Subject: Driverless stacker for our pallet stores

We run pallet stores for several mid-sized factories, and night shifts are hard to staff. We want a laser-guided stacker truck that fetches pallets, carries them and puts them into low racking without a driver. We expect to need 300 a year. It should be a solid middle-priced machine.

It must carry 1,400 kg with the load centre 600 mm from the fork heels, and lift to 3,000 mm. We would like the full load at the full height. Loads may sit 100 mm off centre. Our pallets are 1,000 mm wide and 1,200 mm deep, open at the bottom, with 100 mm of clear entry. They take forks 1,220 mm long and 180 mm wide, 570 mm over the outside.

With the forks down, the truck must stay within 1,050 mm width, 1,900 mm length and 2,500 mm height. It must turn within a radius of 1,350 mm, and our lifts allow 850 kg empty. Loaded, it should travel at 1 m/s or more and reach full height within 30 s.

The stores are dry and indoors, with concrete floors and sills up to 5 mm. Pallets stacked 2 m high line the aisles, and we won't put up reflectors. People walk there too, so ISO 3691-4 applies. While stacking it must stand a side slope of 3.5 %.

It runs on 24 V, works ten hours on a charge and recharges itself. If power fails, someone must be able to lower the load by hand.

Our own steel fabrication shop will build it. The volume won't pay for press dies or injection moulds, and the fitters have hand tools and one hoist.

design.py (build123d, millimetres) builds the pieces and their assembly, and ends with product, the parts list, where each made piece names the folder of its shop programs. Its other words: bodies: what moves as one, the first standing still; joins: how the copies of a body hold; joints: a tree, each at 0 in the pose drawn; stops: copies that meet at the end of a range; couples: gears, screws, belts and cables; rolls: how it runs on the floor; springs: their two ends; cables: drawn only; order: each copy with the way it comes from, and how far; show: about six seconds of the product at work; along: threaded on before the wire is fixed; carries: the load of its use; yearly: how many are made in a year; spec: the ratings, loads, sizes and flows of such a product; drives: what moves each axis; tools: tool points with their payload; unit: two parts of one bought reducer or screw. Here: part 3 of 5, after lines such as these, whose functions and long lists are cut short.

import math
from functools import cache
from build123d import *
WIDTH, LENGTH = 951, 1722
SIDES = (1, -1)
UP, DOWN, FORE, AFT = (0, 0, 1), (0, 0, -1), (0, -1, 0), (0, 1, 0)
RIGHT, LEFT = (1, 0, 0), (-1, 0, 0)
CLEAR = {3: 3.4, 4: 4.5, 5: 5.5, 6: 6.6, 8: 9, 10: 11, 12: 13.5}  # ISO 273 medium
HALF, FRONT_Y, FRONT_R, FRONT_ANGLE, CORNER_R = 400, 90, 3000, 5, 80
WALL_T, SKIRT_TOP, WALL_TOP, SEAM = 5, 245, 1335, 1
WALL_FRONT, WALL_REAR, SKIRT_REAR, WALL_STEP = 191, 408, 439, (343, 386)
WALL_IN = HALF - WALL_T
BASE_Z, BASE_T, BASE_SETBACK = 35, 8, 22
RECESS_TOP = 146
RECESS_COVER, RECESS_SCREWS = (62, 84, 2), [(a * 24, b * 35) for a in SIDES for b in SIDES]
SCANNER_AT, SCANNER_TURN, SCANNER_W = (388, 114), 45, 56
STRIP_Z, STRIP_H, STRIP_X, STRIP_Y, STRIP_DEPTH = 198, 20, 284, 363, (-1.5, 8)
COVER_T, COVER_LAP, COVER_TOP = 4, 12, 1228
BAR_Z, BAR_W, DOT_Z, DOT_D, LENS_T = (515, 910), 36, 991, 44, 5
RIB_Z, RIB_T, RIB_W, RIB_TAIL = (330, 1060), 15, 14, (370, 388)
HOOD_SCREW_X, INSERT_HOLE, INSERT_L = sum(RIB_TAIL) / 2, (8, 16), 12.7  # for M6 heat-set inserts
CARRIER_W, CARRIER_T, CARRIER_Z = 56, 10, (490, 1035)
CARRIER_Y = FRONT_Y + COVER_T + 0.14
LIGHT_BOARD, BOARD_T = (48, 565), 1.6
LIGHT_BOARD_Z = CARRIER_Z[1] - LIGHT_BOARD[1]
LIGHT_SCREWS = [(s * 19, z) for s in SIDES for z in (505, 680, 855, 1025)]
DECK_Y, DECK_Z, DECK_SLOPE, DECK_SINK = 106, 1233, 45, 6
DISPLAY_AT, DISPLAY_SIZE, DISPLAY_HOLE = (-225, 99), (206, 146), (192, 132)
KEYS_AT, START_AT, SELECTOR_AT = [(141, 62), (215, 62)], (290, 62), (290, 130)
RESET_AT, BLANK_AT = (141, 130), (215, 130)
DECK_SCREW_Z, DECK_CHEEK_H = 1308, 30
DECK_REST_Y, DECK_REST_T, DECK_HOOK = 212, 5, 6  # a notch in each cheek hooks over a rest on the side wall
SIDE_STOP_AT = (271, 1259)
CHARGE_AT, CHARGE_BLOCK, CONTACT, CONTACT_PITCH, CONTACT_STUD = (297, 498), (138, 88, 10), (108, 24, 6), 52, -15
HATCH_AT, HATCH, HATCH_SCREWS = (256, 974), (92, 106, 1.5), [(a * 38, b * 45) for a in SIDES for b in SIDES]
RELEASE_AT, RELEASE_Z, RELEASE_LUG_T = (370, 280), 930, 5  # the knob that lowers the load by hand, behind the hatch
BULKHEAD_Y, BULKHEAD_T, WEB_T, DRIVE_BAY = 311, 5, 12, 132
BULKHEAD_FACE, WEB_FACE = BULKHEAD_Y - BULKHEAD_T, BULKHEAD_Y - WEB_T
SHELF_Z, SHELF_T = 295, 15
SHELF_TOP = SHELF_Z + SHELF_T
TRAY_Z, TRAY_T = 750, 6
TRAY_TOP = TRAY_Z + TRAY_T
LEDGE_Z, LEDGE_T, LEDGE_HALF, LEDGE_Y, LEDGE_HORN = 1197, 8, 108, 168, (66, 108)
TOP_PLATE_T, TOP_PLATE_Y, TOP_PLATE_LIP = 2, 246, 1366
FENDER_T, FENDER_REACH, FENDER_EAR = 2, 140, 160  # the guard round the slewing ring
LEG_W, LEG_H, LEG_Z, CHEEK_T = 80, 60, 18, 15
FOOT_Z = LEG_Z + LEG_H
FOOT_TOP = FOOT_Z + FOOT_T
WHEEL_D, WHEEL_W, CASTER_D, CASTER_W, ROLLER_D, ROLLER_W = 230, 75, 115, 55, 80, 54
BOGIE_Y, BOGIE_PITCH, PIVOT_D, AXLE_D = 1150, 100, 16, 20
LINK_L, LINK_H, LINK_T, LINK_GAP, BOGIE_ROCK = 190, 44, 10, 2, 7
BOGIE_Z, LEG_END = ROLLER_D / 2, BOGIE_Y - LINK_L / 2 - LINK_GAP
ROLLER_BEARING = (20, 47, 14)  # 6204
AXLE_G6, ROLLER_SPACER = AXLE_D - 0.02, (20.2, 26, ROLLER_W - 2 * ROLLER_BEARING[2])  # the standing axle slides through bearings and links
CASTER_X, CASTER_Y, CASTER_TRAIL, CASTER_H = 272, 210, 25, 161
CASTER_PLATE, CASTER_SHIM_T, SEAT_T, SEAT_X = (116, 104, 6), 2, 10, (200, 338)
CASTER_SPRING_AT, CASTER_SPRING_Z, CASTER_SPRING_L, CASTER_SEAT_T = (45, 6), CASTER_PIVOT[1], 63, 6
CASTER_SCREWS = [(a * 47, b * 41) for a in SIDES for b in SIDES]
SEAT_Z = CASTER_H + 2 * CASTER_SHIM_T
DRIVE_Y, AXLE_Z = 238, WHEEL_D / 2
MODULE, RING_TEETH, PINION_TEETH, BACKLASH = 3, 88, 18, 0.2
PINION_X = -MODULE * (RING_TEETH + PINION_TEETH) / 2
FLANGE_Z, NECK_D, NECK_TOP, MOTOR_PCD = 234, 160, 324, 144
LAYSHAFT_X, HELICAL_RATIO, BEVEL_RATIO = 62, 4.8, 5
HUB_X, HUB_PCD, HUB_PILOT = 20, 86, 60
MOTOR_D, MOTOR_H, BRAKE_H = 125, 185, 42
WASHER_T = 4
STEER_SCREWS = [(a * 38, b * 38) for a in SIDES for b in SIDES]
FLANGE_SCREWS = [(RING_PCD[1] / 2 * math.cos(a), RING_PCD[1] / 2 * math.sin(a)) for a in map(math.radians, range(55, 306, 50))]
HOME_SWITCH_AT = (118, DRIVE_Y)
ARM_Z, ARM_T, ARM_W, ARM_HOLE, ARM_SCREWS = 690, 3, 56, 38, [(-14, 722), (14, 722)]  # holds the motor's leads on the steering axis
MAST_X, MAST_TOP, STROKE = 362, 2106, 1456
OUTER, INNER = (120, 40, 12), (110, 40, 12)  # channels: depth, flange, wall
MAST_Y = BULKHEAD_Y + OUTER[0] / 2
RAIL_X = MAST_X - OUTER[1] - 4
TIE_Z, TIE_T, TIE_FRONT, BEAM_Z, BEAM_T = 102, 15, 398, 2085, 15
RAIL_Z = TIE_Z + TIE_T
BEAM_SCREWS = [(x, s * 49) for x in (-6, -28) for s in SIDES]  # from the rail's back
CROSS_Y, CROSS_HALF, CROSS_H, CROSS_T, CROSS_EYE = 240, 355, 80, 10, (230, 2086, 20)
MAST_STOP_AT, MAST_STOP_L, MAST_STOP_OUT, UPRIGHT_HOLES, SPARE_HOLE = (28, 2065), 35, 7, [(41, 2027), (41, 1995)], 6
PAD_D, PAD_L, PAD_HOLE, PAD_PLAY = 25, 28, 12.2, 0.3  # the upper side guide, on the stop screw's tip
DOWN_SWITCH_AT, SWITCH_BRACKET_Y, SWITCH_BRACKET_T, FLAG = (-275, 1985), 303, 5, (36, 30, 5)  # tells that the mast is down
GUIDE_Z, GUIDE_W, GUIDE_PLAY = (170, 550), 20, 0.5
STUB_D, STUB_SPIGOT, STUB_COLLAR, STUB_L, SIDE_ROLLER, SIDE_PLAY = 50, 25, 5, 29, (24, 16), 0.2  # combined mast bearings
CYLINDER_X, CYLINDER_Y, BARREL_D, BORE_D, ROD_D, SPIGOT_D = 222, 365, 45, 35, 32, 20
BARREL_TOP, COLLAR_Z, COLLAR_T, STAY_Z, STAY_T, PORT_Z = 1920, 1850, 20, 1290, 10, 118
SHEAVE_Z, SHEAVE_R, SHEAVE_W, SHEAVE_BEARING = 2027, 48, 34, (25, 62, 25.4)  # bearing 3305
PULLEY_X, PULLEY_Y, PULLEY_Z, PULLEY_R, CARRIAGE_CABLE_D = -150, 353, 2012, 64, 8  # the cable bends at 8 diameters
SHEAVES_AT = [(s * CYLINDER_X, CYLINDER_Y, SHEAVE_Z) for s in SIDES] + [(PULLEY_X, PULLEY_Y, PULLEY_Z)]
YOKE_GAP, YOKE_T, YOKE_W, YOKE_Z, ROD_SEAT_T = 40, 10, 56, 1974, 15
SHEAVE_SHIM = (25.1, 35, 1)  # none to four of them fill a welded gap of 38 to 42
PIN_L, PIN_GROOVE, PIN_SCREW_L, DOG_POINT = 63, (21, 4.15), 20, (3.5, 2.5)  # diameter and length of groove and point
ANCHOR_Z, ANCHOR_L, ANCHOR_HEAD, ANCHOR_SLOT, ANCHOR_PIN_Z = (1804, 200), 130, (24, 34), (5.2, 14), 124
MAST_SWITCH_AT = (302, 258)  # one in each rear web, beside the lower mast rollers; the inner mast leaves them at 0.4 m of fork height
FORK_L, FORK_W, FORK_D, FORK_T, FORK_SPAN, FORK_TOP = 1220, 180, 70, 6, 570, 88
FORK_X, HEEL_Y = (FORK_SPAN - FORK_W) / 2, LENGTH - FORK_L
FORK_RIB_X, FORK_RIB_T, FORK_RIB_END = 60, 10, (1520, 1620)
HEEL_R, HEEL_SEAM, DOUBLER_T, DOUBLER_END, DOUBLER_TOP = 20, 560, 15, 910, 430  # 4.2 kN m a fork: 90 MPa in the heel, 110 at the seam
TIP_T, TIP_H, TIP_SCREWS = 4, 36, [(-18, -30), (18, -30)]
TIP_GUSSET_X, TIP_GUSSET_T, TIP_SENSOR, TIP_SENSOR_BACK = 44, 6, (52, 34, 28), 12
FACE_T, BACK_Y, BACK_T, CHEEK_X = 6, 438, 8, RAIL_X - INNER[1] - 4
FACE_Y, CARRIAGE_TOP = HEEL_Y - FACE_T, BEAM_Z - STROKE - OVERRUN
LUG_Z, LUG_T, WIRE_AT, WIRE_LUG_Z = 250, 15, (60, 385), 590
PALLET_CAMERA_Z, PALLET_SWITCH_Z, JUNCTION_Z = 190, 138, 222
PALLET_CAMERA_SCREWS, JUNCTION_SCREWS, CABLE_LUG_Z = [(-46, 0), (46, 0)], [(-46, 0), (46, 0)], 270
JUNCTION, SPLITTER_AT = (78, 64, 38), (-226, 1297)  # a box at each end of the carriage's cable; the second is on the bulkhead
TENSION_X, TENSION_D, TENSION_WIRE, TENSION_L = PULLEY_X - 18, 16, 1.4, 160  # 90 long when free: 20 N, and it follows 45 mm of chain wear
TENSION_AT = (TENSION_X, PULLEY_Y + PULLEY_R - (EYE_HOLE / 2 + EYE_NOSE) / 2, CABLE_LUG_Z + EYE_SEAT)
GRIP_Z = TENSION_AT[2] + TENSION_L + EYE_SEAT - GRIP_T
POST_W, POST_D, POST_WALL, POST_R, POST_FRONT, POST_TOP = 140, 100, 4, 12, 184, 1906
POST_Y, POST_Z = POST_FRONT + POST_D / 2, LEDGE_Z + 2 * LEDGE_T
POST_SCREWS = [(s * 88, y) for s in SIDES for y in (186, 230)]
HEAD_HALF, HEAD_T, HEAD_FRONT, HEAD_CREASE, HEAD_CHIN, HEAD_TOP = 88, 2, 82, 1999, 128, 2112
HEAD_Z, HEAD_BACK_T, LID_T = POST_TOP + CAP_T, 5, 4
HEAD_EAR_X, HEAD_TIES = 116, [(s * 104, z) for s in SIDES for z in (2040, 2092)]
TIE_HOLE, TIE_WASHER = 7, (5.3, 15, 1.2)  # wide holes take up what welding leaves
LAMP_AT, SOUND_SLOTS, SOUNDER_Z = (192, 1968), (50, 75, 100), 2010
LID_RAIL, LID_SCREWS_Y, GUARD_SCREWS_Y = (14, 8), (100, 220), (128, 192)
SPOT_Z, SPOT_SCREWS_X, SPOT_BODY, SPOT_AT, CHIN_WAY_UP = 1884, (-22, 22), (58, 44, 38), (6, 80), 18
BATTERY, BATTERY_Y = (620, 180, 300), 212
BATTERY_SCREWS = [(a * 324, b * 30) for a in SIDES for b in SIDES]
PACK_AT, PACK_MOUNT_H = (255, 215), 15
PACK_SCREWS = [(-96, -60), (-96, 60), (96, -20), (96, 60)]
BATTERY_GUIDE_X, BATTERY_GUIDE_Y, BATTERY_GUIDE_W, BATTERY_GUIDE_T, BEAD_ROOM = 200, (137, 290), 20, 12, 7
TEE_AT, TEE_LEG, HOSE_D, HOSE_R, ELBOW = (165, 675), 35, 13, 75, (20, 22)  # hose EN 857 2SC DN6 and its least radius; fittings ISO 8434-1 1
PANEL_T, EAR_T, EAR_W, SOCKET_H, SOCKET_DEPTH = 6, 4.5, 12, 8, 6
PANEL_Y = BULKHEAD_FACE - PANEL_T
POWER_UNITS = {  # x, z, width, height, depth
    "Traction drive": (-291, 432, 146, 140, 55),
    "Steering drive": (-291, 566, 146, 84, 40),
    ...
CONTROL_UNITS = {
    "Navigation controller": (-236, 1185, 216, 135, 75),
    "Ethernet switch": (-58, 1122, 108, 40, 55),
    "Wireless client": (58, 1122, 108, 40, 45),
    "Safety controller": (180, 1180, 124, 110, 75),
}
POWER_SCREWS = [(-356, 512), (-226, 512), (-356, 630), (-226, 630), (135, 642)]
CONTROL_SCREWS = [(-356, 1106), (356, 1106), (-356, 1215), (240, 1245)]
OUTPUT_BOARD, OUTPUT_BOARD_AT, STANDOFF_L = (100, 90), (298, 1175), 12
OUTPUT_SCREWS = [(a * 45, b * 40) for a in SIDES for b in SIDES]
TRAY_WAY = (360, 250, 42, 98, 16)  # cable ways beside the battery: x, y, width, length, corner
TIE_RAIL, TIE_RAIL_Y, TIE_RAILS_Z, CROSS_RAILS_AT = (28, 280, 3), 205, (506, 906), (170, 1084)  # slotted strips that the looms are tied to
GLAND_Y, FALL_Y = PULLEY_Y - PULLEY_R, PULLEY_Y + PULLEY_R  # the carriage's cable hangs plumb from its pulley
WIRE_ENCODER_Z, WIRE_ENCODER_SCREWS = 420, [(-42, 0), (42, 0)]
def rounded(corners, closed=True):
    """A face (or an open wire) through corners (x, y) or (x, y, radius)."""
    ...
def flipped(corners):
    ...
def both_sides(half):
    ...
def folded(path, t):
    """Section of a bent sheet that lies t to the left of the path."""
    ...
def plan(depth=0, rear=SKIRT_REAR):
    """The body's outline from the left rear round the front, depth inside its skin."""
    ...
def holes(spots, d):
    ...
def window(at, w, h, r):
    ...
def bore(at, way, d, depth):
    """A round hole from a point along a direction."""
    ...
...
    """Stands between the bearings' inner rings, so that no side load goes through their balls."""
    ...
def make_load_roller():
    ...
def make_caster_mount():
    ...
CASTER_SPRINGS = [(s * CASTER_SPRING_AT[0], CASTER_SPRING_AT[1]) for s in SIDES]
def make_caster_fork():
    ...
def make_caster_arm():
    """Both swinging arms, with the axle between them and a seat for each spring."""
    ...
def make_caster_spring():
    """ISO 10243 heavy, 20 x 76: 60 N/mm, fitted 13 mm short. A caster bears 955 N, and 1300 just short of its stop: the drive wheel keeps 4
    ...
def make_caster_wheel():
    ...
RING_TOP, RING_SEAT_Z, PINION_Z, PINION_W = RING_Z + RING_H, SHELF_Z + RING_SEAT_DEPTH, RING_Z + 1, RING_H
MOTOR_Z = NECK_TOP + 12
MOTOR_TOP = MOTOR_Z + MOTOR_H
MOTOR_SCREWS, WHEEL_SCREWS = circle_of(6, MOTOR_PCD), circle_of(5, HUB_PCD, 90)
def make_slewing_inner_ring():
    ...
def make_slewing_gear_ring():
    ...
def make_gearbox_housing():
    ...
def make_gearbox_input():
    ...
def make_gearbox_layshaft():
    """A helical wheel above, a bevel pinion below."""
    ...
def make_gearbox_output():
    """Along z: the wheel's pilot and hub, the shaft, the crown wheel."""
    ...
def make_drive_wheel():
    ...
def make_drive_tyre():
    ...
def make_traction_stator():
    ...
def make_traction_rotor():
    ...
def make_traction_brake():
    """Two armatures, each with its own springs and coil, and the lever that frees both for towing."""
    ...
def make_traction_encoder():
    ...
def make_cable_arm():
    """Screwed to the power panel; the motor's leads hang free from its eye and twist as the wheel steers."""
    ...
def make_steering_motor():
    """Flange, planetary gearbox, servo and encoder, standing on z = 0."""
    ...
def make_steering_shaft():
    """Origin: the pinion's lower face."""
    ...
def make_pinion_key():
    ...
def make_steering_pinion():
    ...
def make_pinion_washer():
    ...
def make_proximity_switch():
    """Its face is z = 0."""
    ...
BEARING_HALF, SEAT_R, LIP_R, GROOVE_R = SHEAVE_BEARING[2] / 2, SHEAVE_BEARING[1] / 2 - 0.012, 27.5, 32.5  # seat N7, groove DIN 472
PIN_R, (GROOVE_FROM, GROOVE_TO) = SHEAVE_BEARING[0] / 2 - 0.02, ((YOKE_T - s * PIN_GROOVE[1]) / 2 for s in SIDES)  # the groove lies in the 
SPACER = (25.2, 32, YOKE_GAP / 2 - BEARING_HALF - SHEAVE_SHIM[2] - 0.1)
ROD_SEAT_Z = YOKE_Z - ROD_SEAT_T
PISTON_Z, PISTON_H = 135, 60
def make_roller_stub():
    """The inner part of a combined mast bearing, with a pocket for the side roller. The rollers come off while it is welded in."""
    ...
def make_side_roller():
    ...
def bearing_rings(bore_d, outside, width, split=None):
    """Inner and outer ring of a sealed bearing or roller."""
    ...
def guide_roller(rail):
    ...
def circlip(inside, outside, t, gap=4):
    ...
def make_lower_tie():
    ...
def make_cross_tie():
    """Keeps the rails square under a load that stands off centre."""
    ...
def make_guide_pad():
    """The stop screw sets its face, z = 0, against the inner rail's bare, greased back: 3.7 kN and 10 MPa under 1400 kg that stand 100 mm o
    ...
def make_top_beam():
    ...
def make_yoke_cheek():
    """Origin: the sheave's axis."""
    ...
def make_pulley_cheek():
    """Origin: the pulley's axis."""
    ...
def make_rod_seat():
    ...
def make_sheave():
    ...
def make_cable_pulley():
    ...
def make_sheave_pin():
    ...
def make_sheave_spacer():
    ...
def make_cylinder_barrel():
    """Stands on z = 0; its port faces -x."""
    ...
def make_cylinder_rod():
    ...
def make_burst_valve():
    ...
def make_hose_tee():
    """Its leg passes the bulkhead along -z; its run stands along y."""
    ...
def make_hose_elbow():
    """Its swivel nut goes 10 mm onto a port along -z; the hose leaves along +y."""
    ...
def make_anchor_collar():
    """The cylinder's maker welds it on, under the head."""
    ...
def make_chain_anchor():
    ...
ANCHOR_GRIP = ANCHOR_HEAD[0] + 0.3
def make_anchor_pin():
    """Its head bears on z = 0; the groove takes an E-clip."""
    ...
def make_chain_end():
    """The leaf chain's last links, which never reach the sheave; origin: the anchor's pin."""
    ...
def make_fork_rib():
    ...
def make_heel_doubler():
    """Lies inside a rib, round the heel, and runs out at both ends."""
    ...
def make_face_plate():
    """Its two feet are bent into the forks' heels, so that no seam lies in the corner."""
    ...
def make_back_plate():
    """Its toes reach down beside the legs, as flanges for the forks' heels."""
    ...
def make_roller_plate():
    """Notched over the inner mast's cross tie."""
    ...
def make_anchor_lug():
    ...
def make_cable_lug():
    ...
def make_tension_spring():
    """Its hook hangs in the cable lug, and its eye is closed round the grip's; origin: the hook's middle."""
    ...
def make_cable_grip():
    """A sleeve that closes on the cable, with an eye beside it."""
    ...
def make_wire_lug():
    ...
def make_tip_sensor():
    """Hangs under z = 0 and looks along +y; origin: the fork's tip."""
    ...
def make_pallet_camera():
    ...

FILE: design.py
# ---------------------------------------------------------------- post, head and hood fittings


def make_post_foot():
    with BuildPart() as foot:
        with BuildSketch():
            add(rounded(both_sides([(LEDGE_HALF - 4, LEDGE_Y + 4, 8), (LEDGE_HALF - 4, POST_FRONT + POST_D + 8, 8)])))
            window((0, POST_Y), *POST_WAY)
            holes(POST_SCREWS, CLEAR[8])
        extrude(amount=LEDGE_T)
    return foot.part


SOUNDER_SCREWS, SOUNDER_EAR = [(0, -36), (0, 36)], 3.5
LID_RAIL_X = HEAD_HALF - HEAD_T - LID_RAIL[0] / 2
GUARD_SCREW_Z = HEAD_TOP - LID_RAIL[1] / 2


def make_head_back():
    """Its two ears are screwed to the crossmember."""
    with BuildPart() as back:
        with BuildSketch():
            inside, under = HEAD_HALF - HEAD_T, MAST_TOP - CROSS_H
            add(rounded(both_sides([(inside, HEAD_Z), (inside, under), (HEAD_EAR_X, under, 4), (HEAD_EAR_X, MAST_TOP, 4), (HEAD_HALF, MAST_TOP), (HEAD_HALF, HEAD_TOP)])))
            holes(HEAD_TIES, TIE_HOLE)
            holes(shifted(SOUNDER_SCREWS, (0, SOUNDER_Z)), 4)
        extrude(amount=HEAD_BACK_T)
    return back.part


def make_lid_rail():
    """Origin: the middle of the rail."""
    middle = sum(LID_SCREWS_Y) / 2
    with BuildPart() as rail:
        block((0, 0, -LID_RAIL[1] / 2), LID_RAIL[0], LID_SCREWS_Y[1] - LID_SCREWS_Y[0] + 20, LID_RAIL[1])
        for y in LID_SCREWS_Y:
            bore((0, y - middle, LID_RAIL[1] / 2), DOWN, 4, LID_RAIL[1])
        for y in GUARD_SCREWS_Y:
            bore((LID_RAIL[0] / 2, y - middle, 0), LEFT, 4, LID_RAIL[0])
    return rail.part


def make_sounder():
    with BuildPart() as sounder:
        block((0, 0, 0), 20, 84, SOUNDER_EAR, 6)
        turned([(0, 0), (28, 0), (28, 34, 4), (10, 34), (0, 28)])
        for x, y in SOUNDER_SCREWS:
            bore((x, y, 0), UP, CLEAR[4], SOUNDER_EAR)
    return sounder.part


def make_ring_nut():
    with BuildPart() as nut:
        with BuildSketch():
            RegularPolygon(14, 8, major_radius=False)
            Circle(11, mode=Mode.SUBTRACT)
        extrude(amount=6)
    return nut.part


DISPLAY_DEPTH, DISPLAY_SCREWS = 30, [(-70, 0), (70, 0)]


def make_display_clamp():
    """Its legs press the deck against the display's bezel."""
    with BuildPart() as clamp:
        with BuildSketch(Plane.XZ):
            right = [(DISPLAY_HOLE[0] / 2 + 5, -DISPLAY_DEPTH - HEAD_T, 2 * HEAD_T), (DISPLAY_HOLE[0] / 2 + 5, -COVER_T)]
            add(folded(flipped(right) + right, HEAD_T))
        extrude(amount=15, both=True)
        for x, y in DISPLAY_SCREWS:
            bore((x, y, -DISPLAY_DEPTH), DOWN, CLEAR[4], HEAD_T)
    return clamp.part


def make_hood_rib():
    """Bonded to both corner panels, and in the middle to the front cover."""
    with BuildPart() as rib:
        with BuildSketch():
            add(folded(plan(2 * COVER_T, WALL_FRONT - SEAM), RIB_W))
            with Locations(*[(s * HOOD_SCREW_X, WALL_FRONT - 12) for s in SIDES]):
                Rectangle(RIB_TAIL[1] - RIB_TAIL[0], BULKHEAD_FACE - WALL_FRONT + 12, align=(Align.CENTER, Align.MIN))
            with BuildSketch(mode=Mode.ADD):
                add(folded(plan(COVER_T), RIB_W))
                Rectangle(160, WALL_REAR, mode=Mode.INTERSECT)
        extrude(amount=RIB_T)
        for side in SIDES:
            bore((side * HOOD_SCREW_X, BULKHEAD_FACE, RIB_T / 2), FORE, *INSERT_HOLE)
    return rib.part


DECK_CHEEK_Z = DECK_SCREW_Z - DECK_CHEEK_H / 2


def make_deck_cheek():
    """Its tail passes under the top plate with room to lift the notch off its rest."""
    front, peak, foot, top, half = WALL_FRONT, TOP_PLATE_Y - 12, DECK_CHEEK_Z, DECK_CHEEK_Z + DECK_CHEEK_H, DECK_REST_T / 2 + 0.5
    notch = [(DECK_REST_Y - half - 3, foot), (DECK_REST_Y - half, foot + 3), (DECK_REST_Y - half, foot + DECK_HOOK),
             (DECK_REST_Y + half, foot + DECK_HOOK), (DECK_REST_Y + half, foot)]
    with BuildPart() as cheek:
        with BuildSketch():
            Polygon((front, foot), *notch, (BULKHEAD_FACE, foot), (BULKHEAD_FACE, top), (peak + 9, top), (peak, under_deck(peak)), (front, under_deck(front)), align=None)
        extrude(amount=RIB_T)
        bore((BULKHEAD_FACE, DECK_SCREW_Z, RIB_T / 2), LEFT, *INSERT_HOLE)
    return cheek.part


def make_light_carrier():
    with BuildPart() as carrier:
        with BuildSketch():
            add(rounded(both_sides([(CARRIER_W / 2, CARRIER_Z[0], 6), (CARRIER_W / 2, CARRIER_Z[1], 6)])))
            window((0, sum(BAR_Z) / 2), BAR_W - 10, BAR_Z[1] - BAR_Z[0] - 10, 12)
            holes([(0, DOT_Z)], DOT_D - 10)
            holes(LIGHT_SCREWS, 2.3)
        extrude(amount=CARRIER_T)
    return carrier.part


def bare_board(size, screws):
    with BuildPart() as board:
        with BuildSketch():
            Rectangle(*size)
            holes(screws, 3.2)
        extrude(amount=BOARD_T)
    return board.part


LIGHT_BOARD_MIDDLE = LIGHT_BOARD_Z + LIGHT_BOARD[1] / 2


def make_light_board():
    return bare_board(LIGHT_BOARD, shifted(LIGHT_SCREWS, (0, -LIGHT_BOARD_MIDDLE)))


def make_output_board():
    return bare_board(OUTPUT_BOARD, OUTPUT_SCREWS)


LED_TAPE_END = WEB_FACE - 6


def make_led_tape():
    with BuildPart() as tape:
        extrude(corner_band(STRIP_DEPTH[1], STRIP_DEPTH[1] + 2, STRIP_X + 4, LED_TAPE_END), 5, both=True)
    return tape.part


# ---------------------------------------------------------------- battery, power pack and electrics

BATTERY_TOP = TRAY_TOP + BATTERY[2]
PACK_FOOT = [(-106, -70, 8), (70, -70), (106, -30), (106, -6, 4), (86, -6), (86, 46), (106, 46, 4), (106, 70, 8), (-106, 70, 8)]
PACK_Z = SHELF_TOP + PACK_MOUNT_H
BATTERY_SOCKETS = {"data": (-205, -22), "enable": (-185, -22)}


def keyed_socket(x, y, z):
    """A shroud for a latching plug; a rib lets the plug in one way only."""
    floor = z + SOCKET_H - SOCKET_DEPTH
    block((x, y, z), 14, 13, SOCKET_H)
    with BuildSketch(Plane((x, y, floor)), mode=Mode.PRIVATE) as mouth:
        Rectangle(11, 10)
        with Locations((4, 5)):
            Rectangle(3, 4, mode=Mode.SUBTRACT)
    extrude(mouth.sketch, SOCKET_DEPTH, mode=Mode.SUBTRACT)

def make_battery():
    """It is hoisted by its eyes onto a trolley, and slid from there along the tray's guides by its grips."""
    (length, depth, height), hatch = BATTERY, (HATCH_AT[0] - BATTERY_Y - 15, HATCH_AT[1] - TRAY_TOP)
    stop = BATTERY_GUIDE_Y[0] - BATTERY_Y
    with BuildPart() as battery:
        block((0, 0, 0), *BATTERY, 8)
        block((0, 0, 0), 2 * BATTERY_SCREWS[0][0] + 24, 84, 4, 6)
        block((-250, 12, height), 44, 92, 22, 4)  # plug
        block((length / 2, hatch[0], hatch[1] - 32), 36, 34, 28, 4)  # socket for charging by hand
        boss((length / 2, hatch[0], hatch[1] + 16), RIGHT, 30, 12)  # isolator
        block((length / 2 + 18, hatch[0], hatch[1] + 3), 16, 7, 26, 2)
        for side in SIDES:
            block((side * BATTERY_GUIDE_X, stop + depth / 2, 0), BATTERY_GUIDE_W + 0.6, depth, BATTERY_GUIDE_T + 1, mode=Mode.SUBTRACT)
            block((side * BATTERY_GUIDE_X, stop - BEAD_ROOM + depth / 2, 0), BATTERY_GUIDE_W + 2 * BEAD_ROOM, depth, BEAD_ROOM, mode=Mode.SUBTRACT)
            block((side * BATTERY_GUIDE_X, -depth / 2, 190), 110, 50, 34, 6, Mode.SUBTRACT)  # grip
            block((side * 130, 0, height), 36, 8, 22)  # lifting eye
            bore((side * 130, -4, height + 9), AFT, 16, 8)
        for x, y in BATTERY_SOCKETS.values():
            keyed_socket(x, y, height)
        for x, y in BATTERY_SCREWS:
            bore((x, y, 0), UP, CLEAR[6], 4)
    return battery.part


def make_pack_mount():
    return revolved([(0, -10), (3, -10), (3, 0), (12.5, 0), (12.5, PACK_MOUNT_H), (3, PACK_MOUNT_H), (3, PACK_MOUNT_H - 7), (0, PACK_MOUNT_H - 7)])


TANK, VALVE_BLOCK = (170, 160, 180), (110, 130, 60)
VALVE_Z, TANK_SCREWS, TANK_FLANGE_T = 4 + TANK[2], [(a * 63, b * 30) for a in SIDES for b in SIDES], 8
PUMP_SCREWS, PUMP_FLANGE_T, PUMP_D = [(a * 46, b * 54) for a in SIDES for b in SIDES], 12, 125
PUMP_TERMINALS, PUMP_THERMAL = [(-75, -15, 131), (-75, -15, 151)], (-66, 22, 50)
COILS_X, COIL, SENSOR_Y, HAND_VALVE_Y, SIDE_VALVE_L, OUTLET_Y = (-30, 12), (36, 30), 0, 50, 22, -55
FILLER_AT, FILLER_D, FILLER_TOP, FILLER_THREAD = (70, -64), 26, VALVE_Z + 90, (20, 12)  # a neck that rises past the valve block, with 130 mm free above it
ELBOW_X = TEE_AT[0] + ELBOW[0]


def make_oil_tank():
    with BuildPart() as tank:
        with BuildSketch():
            add(rounded(PACK_FOOT))
            holes(PACK_SCREWS, CLEAR[6])
        extrude(amount=4)
        block((0, 0, 4), *TANK, 20)
        block((0, 0, 7), TANK[0] - 6, TANK[1] - 6, TANK[2] - 6, 17, Mode.SUBTRACT)
        bore((0, 0, VALVE_Z), DOWN, 80, 3)
        for x, y in TANK_SCREWS:
            boss((x, y, VALVE_Z), DOWN, 14, 14)
            bore((x, y, VALVE_Z), DOWN, 6, 11)
        boss((*FILLER_AT, VALVE_Z), UP, FILLER_D, FILLER_TOP - VALVE_Z)
        bore((*FILLER_AT, FILLER_TOP), DOWN, FILLER_THREAD[0], FILLER_TOP - VALVE_Z + 3)
    return tank.part


def make_filler_cap():
    """With the tank's breather under its rim."""
    d, length = FILLER_THREAD
    with BuildPart() as cap:
        turned([(4, -length), (d / 2, -length), (d / 2, 0), (16, 0), (16, 16, 4), (0, 16), (0, 8), (4, 8)])
        bore((-16, 0, 4), RIGHT, 3, 32)
    return cap.part


def make_valve_block():
    """The gear pump hangs below; the coils of the lowering and holding valves stand in front, the pressure sensor and the hand valve on the right."""
    (side, front, middle), outlet = (v / 2 for v in VALVE_BLOCK), ELBOW_X - 10 - PACK_AT[0]
    with BuildPart() as valves:
        block((0, 0, 0), *VALVE_BLOCK, 3)
        block((0, 0, 0), 142, 90, TANK_FLANGE_T, 6)
        for x, y in TANK_SCREWS:
            bore((x, y, 0), UP, CLEAR[6], TANK_FLANGE_T)
        turned([(0, 0), (40, 0), (40, -4), (34, -4), (34, -70), (8, -70), (8, -160), (0, -160)])
        for x in COILS_X:
            boss((x, -front, middle), FORE, *COIL)
        for y in (SENSOR_Y, HAND_VALVE_Y):
            boss((side, y, middle), RIGHT, 22, SIDE_VALVE_L)
        boss((outlet, OUTLET_Y, middle), RIGHT, 16, -outlet)
        bore((outlet, OUTLET_Y, middle), RIGHT, 6, 30)
        bore((0, 0, VALVE_BLOCK[2]), DOWN, 60, 5)
        for x, y in PUMP_SCREWS:
            bore((x, y, VALVE_BLOCK[2]), DOWN, 6, 16)
    return valves.part


def make_release_knob():
    """The end of a pull cable; its ferrule is screwed in along -z."""
    return revolved([(0, -14), (5, -14), (5, 0), (7, 0), (7, 4), (2.5, 4), (2.5, 22), (11, 24), (11, 32, 4), (0, 32)])


def make_pump_motor():
    with BuildPart() as motor:
        block((0, 0, 0), *VALVE_BLOCK[:2], PUMP_FLANGE_T, 3)
        turned([(0, -4), (29, -4), (29.95, -3), (29.95, 0), (40, 0), (40, PUMP_FLANGE_T), (PUMP_D / 2, PUMP_FLANGE_T), (PUMP_D / 2, 170, 10), (0, 170)])
        for x, y in PUMP_SCREWS:
            bore((x, y, 0), UP, CLEAR[6], PUMP_FLANGE_T)
        for at in PUMP_TERMINALS:
            boss(at, RIGHT, 14, 24)
        boss(PUMP_THERMAL, RIGHT, 10, 16)
    return motor.part


def ear_holes(w):
    return [(s * (w - EAR_W) / 2, 0) for s in SIDES]


def unit_screws(units):
    return [spot for x, z, w, _, _ in units.values() for spot in shifted(ear_holes(w), (x, z))]


def row(z, pitch, *names):
    return {name: ((k - (len(names) - 1) / 2) * pitch, z) for k, name in enumerate(names)}


UNITS = POWER_UNITS | CONTROL_UNITS
POSTS = {  # studs for cable lugs, under boots, from the middle of the face
    "Traction drive": row(50, 24, "plus", "minus", "U", "V", "W"),
    "Steering drive": {"motor": (44, -24)},
    "Pump controller": {"plus": (-34, 24), "minus": (-34, -24), "motor minus": (32, 8), "motor plus": (32, 28)},
    "Main contactor": row(12, 28, "in", "out"),
    "Main fuse": row(12, 52, "in", "out"),
    "Fuse box": {"plus": (0, 24), "pump plus": (39, 24)} | row(-24, 26, "minus", "traction plus", "traction minus", "pump minus"),
}
SOCKETS = {
    "Traction drive": row(10, 22, "bus", "torque off", "key", "encoder"),
    "Steering drive": row(24, 20, "plus", "minus", "bus in", "torque off in", "encoder", "home") | row(-24, 22, "bus out", "torque off out") | {"key": (-33, -24)},
    "Pump controller": row(-30, 0, "bus out") | {"bus in": (-10, 30), "torque off in": (10, 30), "torque off out": (0, 0), "height": (20, -30), "valve": (37, -30), "thermal": (32, -12), "key": (-34, 0)},
    "Main contactor": row(-22, 0, "coil"),
    "Main fuse": row(-18, 18, "traction key", "steering key", "branch", "pump key"),
    "Fuse box": row(0, 24, "converter minus", "steering minus", "steering plus"),
    "Converter": row(-7, 30, "plus", "out", "minus"),
    "Navigation controller": row(20, 40, "display", "carriage", "safety") | row(-30, 36, "bus", "battery", "supply", "switch"),
    "Ethernet switch": row(-10, 24, "computer", "supply", "wireless") | row(10, 24, "camera", "lidar") | {"pallet camera": (33, 10)},
    "Wireless client": row(-10, 0, "switch") | row(10, 40, "left", "right"),
    "Safety controller": row(40, 20, "reset", "key", "selector", "start", "right mast") | row(20, 20, "mast down", "front stop", "right stop", "supply", "lamps")
    | row(0, 20, "computer", "left stop", "pressure", "left mast", "holding valve") | row(-20, 20, "left scanner", "contactor", "torque off", "right scanner")
    | row(-40, 20, "brake", "traction encoder", "steering encoder", "bumper", "height"),
}


def unit_case(name):
    """A case with two ears, and its studs and sockets on its face."""
    _, _, w, h, d = UNITS[name]
    with BuildPart() as case:
        block((0, 0, 0), w, h, EAR_T, 3)
        block((0, 0, EAR_T), w - 2 * EAR_W, h, d - EAR_T - SOCKET_H, 3)
        for x, y in POSTS.get(name, {}).values():
            boss((x, y, d - SOCKET_H), UP, 17, SOCKET_H)
        for x, y in SOCKETS[name].values():
            keyed_socket(x, y, d - SOCKET_H)
        for x, y in ear_holes(w):
            bore((x, y, 0), UP, CLEAR[4], EAR_T)
    return case.part


def make_power_panel():
    with BuildPart() as panel:
        with BuildSketch():
            add(rounded([(-366, 356, 6), (-216, 356, 6), (-216, 556, 10), (-86, 556, 6), (-86, 634, 10), (149, 634, 6), (149, 742, 6), (-380, 742, 6), (-380, 660), (-366, 650)]))
            holes(POWER_SCREWS, CLEAR[4])
            holes(unit_screws(POWER_UNITS) + ARM_SCREWS, 4)
        extrude(amount=PANEL_T)
    return panel.part


def make_control_panel():
    with BuildPart() as panel:
        with BuildSketch():
            add(rounded(both_sides([(366, 1096, 6), (366, 1232), (345, 1256), (LEDGE_HALF + 6, 1256, 6), (LEDGE_HALF + 6, 1146, 6)])))
            holes(CONTROL_SCREWS, CLEAR[4])
            holes(unit_screws(CONTROL_UNITS), 4)
            holes(shifted(OUTPUT_SCREWS, OUTPUT_BOARD_AT), 4.2)
        extrude(amount=PANEL_T)
    return panel.part


def make_wire_encoder():
    with BuildPart() as encoder:
        block((0, 0, 0), 96, 20, EAR_T, 4)
        block((0, 0, 0), 70, 70, WIRE_AT[1] - BULKHEAD_Y + 8, 6)
        for x, y in WIRE_ENCODER_SCREWS:
            bore((x, y, 0), UP, CLEAR[4], EAR_T)
    return encoder.part


def grommet(hole, t, bore_d):
    """In a sheet that lies on z = 0; it is buttoned in from above, its coned lip first."""
    r, rim = hole / 2, hole / 2 + 1
    return revolved([(bore_d / 2, -2), (r, -2), (rim, 0), (r, 0), (r, t), (rim + 1, t), (rim + 1, t + 2), (bore_d / 2, t + 2)])


def make_tray_grommet():
    _, _, w, d, r = TRAY_WAY
    with BuildPart() as liner:
        block((0, 0, 0), w, d, TRAY_T, r)
        for z in (-2, TRAY_T):
            block((0, 0, z), w + 2, d + 2, 2, r + 1)
        block((0, 0, -2), w - 8, d - 8, TRAY_T + 4, r - 4, Mode.SUBTRACT)
    return liner.part


GLAND_H = 24


def make_cable_gland():
    with BuildPart() as gland:
        turned([(CARRIAGE_CABLE_D / 2, -12), (10, -12), (10, 0), (11.5, 0), (11.5, GLAND_H, 5), (CARRIAGE_CABLE_D / 2, GLAND_H)])
        with BuildSketch(Plane.XY, Plane.XY.offset(9)):
            RegularPolygon(12, 6, major_radius=False)
            Circle(CARRIAGE_CABLE_D / 2, mode=Mode.SUBTRACT)
        extrude(amount=6)
    return gland.part


def make_gland_nut():
    with BuildPart() as lock_nut:
        with BuildSketch():
            RegularPolygon(12, 6, major_radius=False)
            Circle(10, mode=Mode.SUBTRACT)
        extrude(amount=4)
    return lock_nut.part


def make_junction_box():
    with BuildPart() as box:
        block((0, 0, 0), 104, 20, EAR_T, 4)
        block((0, 0, 0), *JUNCTION, 6)
        for x, y in JUNCTION_SCREWS:
            bore((x, y, 0), UP, CLEAR[4], EAR_T)
    return box.part


# ---------------------------------------------------------------- standard fasteners

CAP_HEAD = {3: 5.5, 4: 7, 5: 8.5, 6: 10, 8: 13, 10: 16}
HEX_KEY = {3: 2.5, 4: 3, 5: 4, 6: 5, 8: 6, 10: 8, 12: 10}
NUT = {8: (13, 6.8, 4), 12: (18, 10.8, 6), 16: (24, 14.8, 8)}  # across flats, height, height of the thin nut


def screw(d, length, head, key, top):
    with BuildPart() as piece:
        turned([(0, -length), (d / 2 - 0.5, -length), (d / 2, 0.5 - length), *head])
        with BuildSketch(Plane.XY.offset(top)):
            RegularPolygon(key / 2, 6, major_radius=False)
        extrude(amount=-0.4 * d, mode=Mode.SUBTRACT)
    return piece.part


@cache
def cap_screw(d, length):
    r = CAP_HEAD[d] / 2
    return screw(d, length, [(d / 2, 0), (r, 0), (r, 0.9 * d), (r - 0.1 * d, d), (0, d)], HEX_KEY[d], d)


@cache
def button_screw(d, length):
    return screw(d, length, [(d / 2, 0), (0.95 * d, 0), (0.95 * d, 0.08 * d), (0.75 * d, 0.35 * d), (0.4 * d, 0.55 * d), (0, 0.55 * d)], 0.62 * d, 0.55 * d)


@cache
def flat_screw(d, length):
    return screw(d, length, [(d / 2, -0.62 * d), (1.12 * d, 0), (0, 0)], 0.62 * d, 0)


@cache
def set_screw(d, length):
    return screw(d, length, [(d / 2, 0), (0, 0)], d / 2, 0)


def make_pin_set_screw():
    """Its dog point stands in the pin's groove; the one in the other cheek clamps the shank."""
    d, point = DOG_POINT
    with BuildPart() as piece:
        add(set_screw(5, PIN_SCREW_L - point))
        boss((0, 0, -PIN_SCREW_L), UP, d, point)
    return piece.part


def make_hatch_screw():
    """A thumb screw, so that the load can be lowered without a tool; it ends within the wall, short of the release lug."""
    return revolved([(0, -6), (1.5, -6), (2, -5.5), (2, 0), (4, 0), (4, 6), (8, 6), (8, 9.5), (0, 9.5)])


@cache
def tapping_screw(d, length):
    return revolved([(0, -length), (0.3, -length), (d / 2, 0.8 * d - length), (d / 2, 0), (0.95 * d, 0), (0.95 * d, 0.48 * d), (0.62 * d, 0.83 * d), (0, 0.83 * d)])


@cache
def nut(d, thin=False):
    with BuildPart() as piece:
        with BuildSketch():
            RegularPolygon(NUT[d][0] / 2, 6, major_radius=False)
            Circle(d / 2, mode=Mode.SUBTRACT)
        extrude(amount=NUT[d][1 + thin])
    return piece.part


# ---------------------------------------------------------------- assembly

OVER = Rot(180, 0, 0)
WELL = DECK * Pos(0, 0, -DECK_SINK)
CORNERS = [Pos(s * SCANNER_AT[0], SCANNER_AT[1], RECESS_TOP) * Rot(0, 0, s * SCANNER_TURN) for s in SIDES]
STEER_TURN = 180 / PINION_TEETH
CHAIN_Y = (CYLINDER_Y - SHEAVE_R, CYLINDER_Y + SHEAVE_R)
SHEAVE_WAYS = (LEFT, RIGHT, LEFT)  # from the pin's head to its tip
ROLLER_PLACES = [(s * FORK_X, BOGIE_Y + k * BOGIE_PITCH / 2, BOGIE_Z) for s in SIDES for k in (-1, 1)]
BURST_END, PACK_OUTLET = CYLINDER_X - BARREL_D / 2 - 25, (PACK_AT[1] + OUTLET_Y, PACK_Z + VALVE_Z + VALVE_BLOCK[2] / 2)
GUIDE_PLACES = [(s, x, MAST_Y, z) for x in (RAIL_X, CHEEK_X) for s in SIDES for z in GUIDE_Z]


def at_each(base, spots, z, piece):
    return [base * Pos(x, y, z) * piece for x, y in spots]


def placed(places, piece, z=0):
    return [place * Pos(0, 0, z) * piece for place in places]


if __name__ == "__main__":
    origin = Location()
    mirrored = [Rot(0, 0, 0), Rot(0, 180, 0)]
    bogies = [Pos(s * FORK_X, BOGIE_Y, BOGIE_Z) for s in SIDES]
    cheeks = [b * p for b in bogies for p in pair(LEG_W / 2 + CHEEK_T, CHEEK_T)]
    rollers = [Pos(p) * along(0) for p in ROLLER_PLACES]
    roller_seats = [r * Pos(0, 0, z) for r in rollers for z in (ROLLER_W / 2 - ROLLER_BEARING[2], -ROLLER_W / 2)]
    roller_inner, roller_outer = bearing_rings(*ROLLER_BEARING)
    casters = [Pos(s * CASTER_X, CASTER_Y) for s in SIDES]
    drive = Pos(0, DRIVE_Y)
    axle = drive * Pos(0, 0, AXLE_Z) * along(0)
    steering = Pos(PINION_X, DRIVE_Y, SHELF_TOP)
    pinion = Pos(PINION_X, DRIVE_Y, PINION_Z) * Rot(0, 0, STEER_TURN)
    switches = [Pos(*HOME_SWITCH_AT, SHELF_TOP), *[across(WEB_FACE) * Pos(s * MAST_SWITCH_AT[0], MAST_SWITCH_AT[1]) for s in SIDES]]
    switch_reach = [SHELF_TOP - RING_TOP - 2, WEB_T + 3, WEB_T + 3, 6.5]
    pallet_switch = across(FACE_Y) * Pos(0, PALLET_SWITCH_Z)
    stubs = [outward(*p) for p in GUIDE_PLACES]
    stub, side_roller = make_roller_stub(), make_side_roller()
    sheaves = [aim(at, way, AFT) for at, way in zip(SHEAVES_AT, SHEAVE_WAYS)]
    sheave_inner, sheave_outer = bearing_rings(*SHEAVE_BEARING)
    pin_head = -YOKE_GAP / 2 - YOKE_T
    pin_screws = [s * aim((r + PIN_SCREW_L, 0, side * (YOKE_GAP + YOKE_T) / 2), RIGHT) for s in sheaves for side, r in ((-1, PIN_GROOVE[0] / 2), (1, PIN_R))]
    cylinders = [Pos(s * CYLINDER_X, CYLINDER_Y) for s in SIDES]
    stays = [c * Pos(0, 0, STAY_Z) * m for c, m in zip(cylinders, mirrored)]
    gland = Pos(PULLEY_X, GLAND_Y, WALL_TOP)
    links = [b * p for b in bogies for p in pair(LINK_X + LINK_T, LINK_T)]
    liners = [Pos(0, 0, LINER_MIDDLE) * m for m in mirrored]
    down_switch = across(SWITCH_BRACKET_Y) * Pos(DOWN_SWITCH_AT)
    elbows = [outward(-1, -ELBOW_X, *PACK_OUTLET), *[outward(-s, -BURST_END - 10, CYLINDER_Y, PORT_Z) for s in SIDES]]
    wall_rails = [aim((s * WALL_IN, TIE_RAIL_Y - TIE_RAIL[2] / 2, z), (0, s, 0), (-s, 0, 0)) * Pos(0, 0, -TIE_RAIL[2] / 2) for z in TIE_RAILS_Z for s in SIDES]
    cross_rails = [aim((s * CROSS_RAILS_AT[0], BULKHEAD_FACE, CROSS_RAILS_AT[1]), UP, FORE) for s in SIDES]
    anchors = [Pos(s * CYLINDER_X, y, z) for y, z in zip(CHAIN_Y, ANCHOR_Z) for s in SIDES]
    anchor_pins = [a * Pos(0, 0, ANCHOR_PIN_Z) * outward(s, -ANCHOR_HEAD[0] / 2, 0, 0) for a, s in zip(anchors, SIDES * 2)]
    anchor_seats = [(Pos(s * CYLINDER_X, y, z), t) for y, z, t in zip(CHAIN_Y, (COLLAR_Z, LUG_Z), (COLLAR_T, LUG_T)) for s in SIDES]
    mast_stops = [outward(s, MAST_X, MAST_Y + MAST_STOP_AT[0], MAST_STOP_AT[1]) for s in SIDES]
    tips = [Pos(s * FORK_X, LENGTH, FORK_TOP) for s in SIDES]
    junctions = [across(BACK_Y) * Pos(PULLEY_X, JUNCTION_Z), across(BULKHEAD_FACE) * Pos(SPLITTER_AT)]
    behind = aim((0, BULKHEAD_Y, 0), AFT, LEFT)
    wire_encoder, tee = (behind * Pos(-x, z) for x, z in (WIRE_ENCODER_AT, TEE_AT))
    pack = Pos(*PACK_AT, PACK_Z)
    panel = across(PANEL_Y)
    units = {name: panel * Pos(x, z) * unit_case(name) for name, (x, z, *_) in UNITS.items()}
    output_board = across(BULKHEAD_FACE - STANDOFF_L) * Pos(OUTPUT_BOARD_AT)
    light_board_y = CARRIER_Y + CARRIER_T + BOARD_T
    charger, washer_t, lug_t = aim((-HALF, *CHARGE_AT), LEFT, AFT), 1.6, 2
    hatch = outward(1, HALF, *HATCH_AT)
    spot = across(POST_FRONT) * Pos(0, SPOT_Z)
    sounder = across(CROSS_Y - HEAD_BACK_T) * Pos(0, SOUNDER_Z)
    ties = [aim((x, CROSS_Y - HEAD_BACK_T, z), FORE) for x, z in HEAD_TIES]
    lamps = [outward(s, HEAD_HALF, *LAMP_AT) for s in SIDES]
    stops = [DISH, *[outward(s, HALF, *SIDE_STOP_AT) for s in SIDES]]
    operators = [WELL * Pos(p) for p in (*KEYS_AT, START_AT, SELECTOR_AT, RESET_AT, BLANK_AT)]
    nut_seats = zip([*stops, *lamps, *operators], [COVER_T, WALL_T, WALL_T, HEAD_T, HEAD_T, *[COVER_T] * 6])
    display = WELL * Pos(DISPLAY_AT)
    cover_screws = [aim((x, BULKHEAD_FACE, z), AFT) for x, z in HOOD_SCREWS + DECK_SCREWS]

    assembly = Compound(children=[
        Pos(0, 0, BASE_Z) * make_base_plate(),  # Base plate
        *placed(liners, make_recess_liner()),  # Recess liner
        *placed([across(BULKHEAD_Y), aim((0, WEB_FACE, 0), AFT, LEFT)], make_rear_web()),  # Rear web
        *placed(CORNERS, make_scanner_visor()),  # Scanner visor
        origin * make_skirt(),  # Skirt
        *[aim((s * FORK_X, BULKHEAD_Y, LEG_Z + LEG_H / 2), AFT, RIGHT) * make_leg() for s in SIDES],  # Leg
        *placed(cheeks, make_leg_cheek()),  # Leg cheek
        *[outward(s, BLOCK_X, MAST_Y, LEG_Z + LEG_H / 2) * make_mast_block() for s in SIDES],  # Mast block
        Pos(0, 0, LEG_Z) * make_leg_tie(),  # Leg tie
        Pos(0, 0, FOOT_Z) * make_mast_foot(),  # Mast foot
        *[Pos(0, 0, SEAT_Z + SEAT_T / 2) * m * make_caster_seat() for m in mirrored],  # Caster seat
        *[along(s * CASTER_X - SEAT_T / 2) * make_caster_web() for s in SIDES],  # Caster web
        Pos(0, 0, SHELF_Z) * make_drive_shelf(),  # Drive shelf
        Pos(MAST_X, MAST_Y, FOOT_TOP) * Rot(0, 0, 90) * make_right_upright(),  # Right upright
        Pos(-MAST_X, MAST_Y, FOOT_TOP) * Rot(0, 0, -90) * make_left_upright(),  # Left upright
        along(WALL_IN) * make_right_side_wall(),  # Right side wall
        along(-HALF) * make_left_side_wall(),  # Left side wall
        across(BULKHEAD_Y) * make_bulkhead(),  # Bulkhead
        Pos(0, 0, TRAY_Z) * make_battery_tray(),  # Battery tray
        *[Pos(s * BATTERY_GUIDE_X, 0, TRAY_TOP) * make_battery_guide() for s in SIDES],  # Battery guide
        *placed(wall_rails + cross_rails, make_tie_rail()),  # Tie rail
        *[aim((s * WALL_IN, DECK_REST_Y, DECK_CHEEK_Z + DECK_HOOK - 0.3), (0, s, 0), (-s, 0, 0)) * make_deck_rest() for s in SIDES],  # Deck rest
        Pos(*RELEASE_AT, RELEASE_Z - RELEASE_LUG_T) * Rot(0, 0, -90) * make_release_lug(),  # Release lug
        Pos(0, 0, LEDGE_Z) * make_post_ledge(),  # Post ledge
        *placed(pair(POST_W / 2, LEDGE_T), make_ledge_gusset()),  # Ledge gusset
        Pos(0, 0, WALL_TOP) * make_top_plate(),  # Top plate
        *placed(stays, make_cylinder_stay()),  # Cylinder stay
        Pos(0, CROSS_Y, MAST_TOP) * make_crossmember(),  # Crossmember
        across(SWITCH_BRACKET_Y) * make_switch_bracket(),  # Switch bracket
        *[liner * FACET * make_recess_cover() for liner in liners],  # Recess cover
        *[p for liner in liners for p in at_each(liner * FACET, RECESS_SCREWS, RECESS_COVER[2], button_screw(4, 6))],  # Recess screw

        *placed(links, make_bogie_link()),  # Bogie link
        *[link * Pos(s * BOGIE_PITCH / 2, AXLE_G6 / 2 + 10, LINK_T / 2) * Rot(-90, 0, 0) * set_screw(5, 10) for link in links for s in SIDES],  # Axle set screw
        *placed([b * along(-LEG_W / 2 - CHEEK_T) for b in bogies], make_bogie_pivot()),  # Bogie pivot
        *[c * Pos(0, (PIVOT_D - 0.05) / 2 + 16, CHEEK_T / 2) * Rot(-90, 0, 0) * set_screw(6, 16) for c in cheeks],  # Pivot set screw
        *placed(rollers, make_roller_axle(), -LINK_X - LINK_T),  # Roller axle
        *placed(rollers, make_load_roller()),  # Load roller
        *placed(rollers, make_roller_spacer(), -ROLLER_SPACER[2] / 2),  # Roller spacer
        *placed(roller_seats, roller_inner),  # Roller bearing inner ring
        *placed(roller_seats, roller_outer),  # Roller bearing outer ring
        *[r * Pos(0, 0, z) * ring(20.1, 28, 2) for r in rollers for z in (ROLLER_W / 2, -LINK_X)],  # Roller shim
        *[c * Pos(0, 0, CASTER_H + k * CASTER_SHIM_T) * make_caster_shim() for c in casters for k in range(2)],  # Caster shim
        *placed(casters, make_caster_mount()),  # Caster mount
        *placed(casters, make_caster_fork()),  # Caster fork
        *placed(casters, make_caster_arm()),  # Caster arm
        *[p for c in casters for p in at_each(c, CASTER_SPRINGS, CASTER_SPRING_Z, make_caster_spring())],  # Caster spring
        *[c * Pos(0, CASTER_TRAIL, CASTER_D / 2) * along(0) * make_caster_wheel() for c in casters],  # Caster wheel
        *[p for c in casters for p in at_each(c, CASTER_SCREWS, CASTER_H - CASTER_PLATE[2], OVER * cap_screw(8, 20))],  # Caster screw

        drive * make_slewing_inner_ring(),  # Slewing inner ring
        drive * make_slewing_gear_ring(),  # Slewing gear ring
        *at_each(drive, RING_SCREWS, SHELF_TOP, cap_screw(10, 30)),  # Ring screw
        drive * make_gearbox_housing(),  # Gearbox housing
        drive * make_gearbox_input(),  # Gearbox input
        drive * Pos(LAYSHAFT_X, 0) * make_gearbox_layshaft(),  # Gearbox layshaft
        axle * make_gearbox_output(),  # Gearbox output
        *at_each(drive, FLANGE_SCREWS, FLANGE_Z, OVER * cap_screw(10, 40)),  # Flange screw
        axle * make_drive_wheel(),  # Drive wheel
        axle * make_drive_tyre(),  # Drive tyre
        *at_each(axle, WHEEL_SCREWS, HUB_X - 12, OVER * cap_screw(10, 25)),  # Wheel screw
        drive * make_traction_stator(),  # Traction stator
        drive * make_traction_rotor(),  # Traction rotor
        drive * Pos(0, 0, MOTOR_TOP) * make_traction_brake(),  # Traction brake
        drive * Pos(0, 0, MOTOR_TOP + BRAKE_H) * make_traction_encoder(),  # Traction encoder
        *at_each(drive, MOTOR_SCREWS, MOTOR_Z, cap_screw(6, 25)),  # Motor screw
        steering * make_steering_motor(),  # Steering motor
        pinion * make_steering_shaft(),  # Steering shaft
        pinion * make_pinion_key(),  # Pinion key
        pinion * make_steering_pinion(),  # Steering pinion
        pinion * Pos(0, 0, -WASHER_T) * make_pinion_washer(),  # Pinion washer
        pinion * Pos(0, 0, -WASHER_T) * OVER * cap_screw(6, 20),  # Pinion screw
        *at_each(steering, STEER_SCREWS, 10, cap_screw(8, 25)),  # Steering screw
        origin * make_ring_guard(),  # Ring guard
        *[aim((x, BULKHEAD_Y + FENDER_T, z), AFT) * cap_screw(5, 10) for x, z in FENDER_SCREWS],  # Ring guard screw

        *[p * Pos(0, 0, -reach) * make_proximity_switch() for p, reach in zip([*switches, down_switch], switch_reach)],  # Proximity switch
        *placed([*switches, pallet_switch, down_switch * OVER, down_switch * Pos(0, 0, SWITCH_BRACKET_T)], nut(12, True)),  # Switch nut

        *[Pos(s * RAIL_X, MAST_Y, RAIL_Z) * Rot(0, 0, s * 90) * make_inner_rail() for s in SIDES],  # Inner rail
        Pos(0, 0, TIE_Z) * make_lower_tie(),  # Lower tie
        across(MAST_Y + INNER[0] / 2) * Pos(0, RAIL_Z) * make_cross_tie(),  # Cross tie
        across(MAST_Y - INNER[0] / 2) * Pos(DOWN_SWITCH_AT) * make_mast_flag(),  # Mast flag
        *placed(stubs[:4], stub),  # Mast roller stub
        *placed(stubs[:4], guide_roller(OUTER), STUB_COLLAR),  # Mast roller
        *placed(stubs[:4], side_roller),  # Mast side roller
        *placed(stubs[4:], stub),  # Carriage roller stub
        *placed(stubs[4:], guide_roller(INNER), STUB_COLLAR),  # Carriage roller
        *placed(stubs[4:], side_roller),  # Carriage side roller
        *placed(mast_stops, make_guide_pad(), RAIL_X + PAD_PLAY - MAST_X),  # Guide pad
        *placed(mast_stops, set_screw(12, MAST_STOP_L), MAST_STOP_OUT),  # Mast stop
        *placed(mast_stops, nut(12, True)),  # Mast stop nut
        Pos(0, MAST_Y, BEAM_Z) * make_top_beam(),  # Top beam
        *[Pos(s * (RAIL_X + x), MAST_Y + y, BEAM_Z + BEAM_T) * cap_screw(6, 25) for s in SIDES for x, y in BEAM_SCREWS],  # Beam screw
        *placed([Pos(at) * p for at in SHEAVES_AT[:2] for p in pair(-pin_head, YOKE_T)], make_yoke_cheek()),  # Yoke cheek
        *placed([Pos(SHEAVES_AT[2]) * p for p in pair(-pin_head, YOKE_T)], make_pulley_cheek()),  # Pulley cheek
        *placed(cylinders, make_rod_seat(), ROD_SEAT_Z),  # Rod seat
        *[c * aim((0, SPIGOT_D / 2 + 16, ROD_SEAT_Z + ROD_SEAT_T / 2), AFT) * set_screw(6, 16) for c in cylinders],  # Rod set screw
        *placed(sheaves[:2], make_sheave()),  # Sheave
        sheaves[2] * make_cable_pulley(),  # Cable pulley
        *placed(sheaves, sheave_inner, -BEARING_HALF),  # Sheave bearing inner ring
        *placed(sheaves, sheave_outer, -BEARING_HALF),  # Sheave bearing outer ring
        *placed(sheaves, circlip(54, 2 * GROOVE_R, 2), BEARING_HALF + 0.05),  # Sheave circlip
        *[s * Pos(0, 0, z) * make_sheave_spacer() for s in sheaves for z in (BEARING_HALF, -BEARING_HALF - SPACER[2])],  # Sheave spacer
        *[s * Pos(0, 0, z) * ring(*SHEAVE_SHIM) for s in sheaves for z in (BEARING_HALF + SPACER[2], -BEARING_HALF - SPACER[2] - SHEAVE_SHIM[2])],  # Sheave shim
        *placed(sheaves, make_sheave_pin(), pin_head),  # Sheave pin
        *placed(pin_screws, make_pin_set_screw()),  # Pin set screw
        *[c * Pos(0, 0, FOOT_TOP) * Rot(0, 0, a) * make_cylinder_barrel() for c, a in zip(cylinders, (0, 180))],  # Cylinder barrel
        *placed(cylinders, make_cylinder_rod(), PISTON_Z),  # Cylinder rod
        *[c * aim((s * (3 - BARREL_D / 2), 0, PORT_Z), (-s, 0, 0)) * make_burst_valve() for c, s in zip(cylinders, SIDES)],  # Burst valve
        *placed(cylinders, make_anchor_collar(), COLLAR_Z),  # Anchor collar
        *[r * aim((-BARREL_D / 2 - 10, 0, 0), LEFT) * set_screw(5, 10) for r in stays],  # Barrel set screw
        *placed(anchors, make_chain_anchor()),  # Chain anchor
        *placed(anchors, make_chain_end(), ANCHOR_PIN_Z),  # Chain end
        *placed(anchor_pins, make_anchor_pin()),  # Anchor pin
        *placed(anchor_pins, circlip(4, 9, 0.7, 3.34), ANCHOR_GRIP + 0.025),  # Anchor clip
        *[seat * OVER * nut(12) for seat, _ in anchor_seats],  # Anchor nut
        *[seat * Pos(0, 0, t) * nut(12, True) for seat, t in anchor_seats],  # Anchor lock nut

        across(BACK_Y + BACK_T) * make_back_plate(),  # Back plate
        *placed(pair(CHEEK_X, CHEEK_T), make_roller_plate()),  # Roller plate
        *placed([Pos(s * FORK_X, 0) * p for s in SIDES for p in pair(FORK_RIB_X + FORK_RIB_T, FORK_RIB_T)], make_fork_rib()),  # Fork rib
        *placed([Pos(s * FORK_X, 0) * p for s in SIDES for p in pair(FORK_RIB_X, DOUBLER_T)], make_heel_doubler()),  # Heel doubler
        *placed(tips, make_fork()),  # Fork
        origin * make_face_plate(),  # Face plate
        *[Pos(s * CYLINDER_X, CHAIN_Y[1], LUG_Z) * make_anchor_lug() for s in SIDES],  # Anchor lug
        Pos(TENSION_X, FALL_Y, CABLE_LUG_Z) * make_cable_lug(),  # Cable lug
        Pos(TENSION_AT) * make_tension_spring(),  # Tension spring
        Pos(PULLEY_X, FALL_Y, GRIP_Z) * make_cable_grip(),  # Cable grip
        Pos(*WIRE_AT, WIRE_LUG_Z) * make_wire_lug(),  # Wire lug
        *placed(tips, make_tip_guard(), -FORK_T),  # Tip guard
        *placed([tip * Pos(0, 0, -FORK_T) * p for tip in tips for p in pair(TIP_GUSSET_X + TIP_GUSSET_T / 2, TIP_GUSSET_T)], make_tip_gusset()),  # Tip gusset
        *placed(tips, make_tip_sensor(), -FORK_T - TIP_T),  # Tip sensor
        *[p for tip in tips for p in at_each(tip, TIP_SCREWS, 0, flat_screw(5, 16))],  # Tip screw
        across(FACE_Y) * Pos(0, PALLET_CAMERA_Z) * make_pallet_camera(),  # Pallet camera
        *[aim((x, HEEL_Y, PALLET_CAMERA_Z), AFT) * flat_screw(4, 12) for x, _ in PALLET_CAMERA_SCREWS],  # Pallet camera screw
        pallet_switch * Pos(0, 0, -FACE_T) * make_proximity_switch(),  # Pallet switch
        *placed(junctions, make_junction_box()),  # Junction box
        *[p for box in junctions for p in at_each(box, JUNCTION_SCREWS, EAR_T, cap_screw(4, 12))],  # Junction screw
        wire_encoder * make_wire_encoder(),  # Wire encoder
        *at_each(wire_encoder, WIRE_ENCODER_SCREWS, EAR_T, cap_screw(4, 10)),  # Encoder screw

        *at_each(pack, PACK_SCREWS, -PACK_MOUNT_H, make_pack_mount()),  # Pack mount
        pack * Pos(0, 0, VALVE_Z) * make_valve_block(),  # Valve block
        pack * make_oil_tank(),  # Oil tank
        pack * Pos(*FILLER_AT, FILLER_TOP) * make_filler_cap(),  # Filler cap
        *at_each(pack, TANK_SCREWS, VALVE_Z + TANK_FLANGE_T, cap_screw(6, 16)),  # Tank screw
        pack * Pos(0, 0, VALVE_Z + VALVE_BLOCK[2]) * make_pump_motor(),  # Pump motor
        *at_each(pack, PUMP_SCREWS, VALVE_Z + VALVE_BLOCK[2] + PUMP_FLANGE_T, cap_screw(6, 25)),  # Pump screw
        *at_each(pack, PACK_SCREWS, 4, cap_screw(6, 10)),  # Pack screw
        tee * make_hose_tee(),  # Hose tee
        tee * Pos(0, 0, -BULKHEAD_T) * OVER * nut(16, True),  # Tee nut
        *placed(elbows, make_hose_elbow()),  # Hose elbow
        Pos(*RELEASE_AT, RELEASE_Z) * make_release_knob(),  # Release knob
        Pos(0, BATTERY_Y, TRAY_TOP) * make_battery(),  # Battery
        *at_each(Pos(0, BATTERY_Y, TRAY_TOP), BATTERY_SCREWS, 4, cap_screw(6, 10)),  # Battery screw
        across(BULKHEAD_FACE) * make_power_panel(),  # Power panel
        across(BULKHEAD_FACE) * make_control_panel(),  # Control panel
        *at_each(panel, POWER_SCREWS + CONTROL_SCREWS, 0, cap_screw(4, 10)),  # Panel screw
        units["Traction drive"],  # Traction drive
        units["Steering drive"],  # Steering drive
        units["Pump controller"],  # Pump controller
        units["Main contactor"],  # Main contactor
        units["Main fuse"],  # Main fuse
        units["Fuse box"],  # Fuse box
        units["Converter"],  # Converter
        units["Navigation controller"],  # Navigation controller
        units["Ethernet switch"],  # Ethernet switch
        units["Wireless client"],  # Wireless client
        units["Safety controller"],  # Safety controller
        *at_each(panel, unit_screws(UNITS), EAR_T, cap_screw(4, 10)),  # Unit screw
        origin * make_cable_arm(),  # Cable arm
        *at_each(panel, ARM_SCREWS, ARM_T, cap_screw(4, 8)),  # Arm screw
        Pos(0, DRIVE_Y, ARM_Z - ARM_T) * grommet(ARM_HOLE, ARM_T, 32),  # Arm grommet
        *at_each(output_board, OUTPUT_SCREWS, -STANDOFF_L, ring(3, 4.2, STANDOFF_L)),  # Standoff
        output_board * make_output_board(),  # Output board
        *at_each(output_board, OUTPUT_SCREWS, BOARD_T, button_screw(3, 6)),  # Board screw
        charger * make_contact_block(),  # Contact block
        *at_each(charger, CONTACTS_AT, CHARGE_BLOCK[2] - CONTACT_SINK, make_contact_plate()),  # Contact plate
        *at_each(charger, CONTACT_STUDS, CHARGE_BLOCK[2] - CONTACT_SINK + CONTACT[2], flat_screw(8, 30)),  # Contact stud
        *at_each(charger, CONTACT_STUDS, 0, ring(*CONTACT_SLEEVE)),  # Contact sleeve
        *at_each(charger, CONTACT_STUDS, -washer_t, ring(8.4, 16, washer_t)),  # Contact washer
        *at_each(charger, CONTACT_STUDS, -washer_t, OVER * nut(8)),  # Contact nut
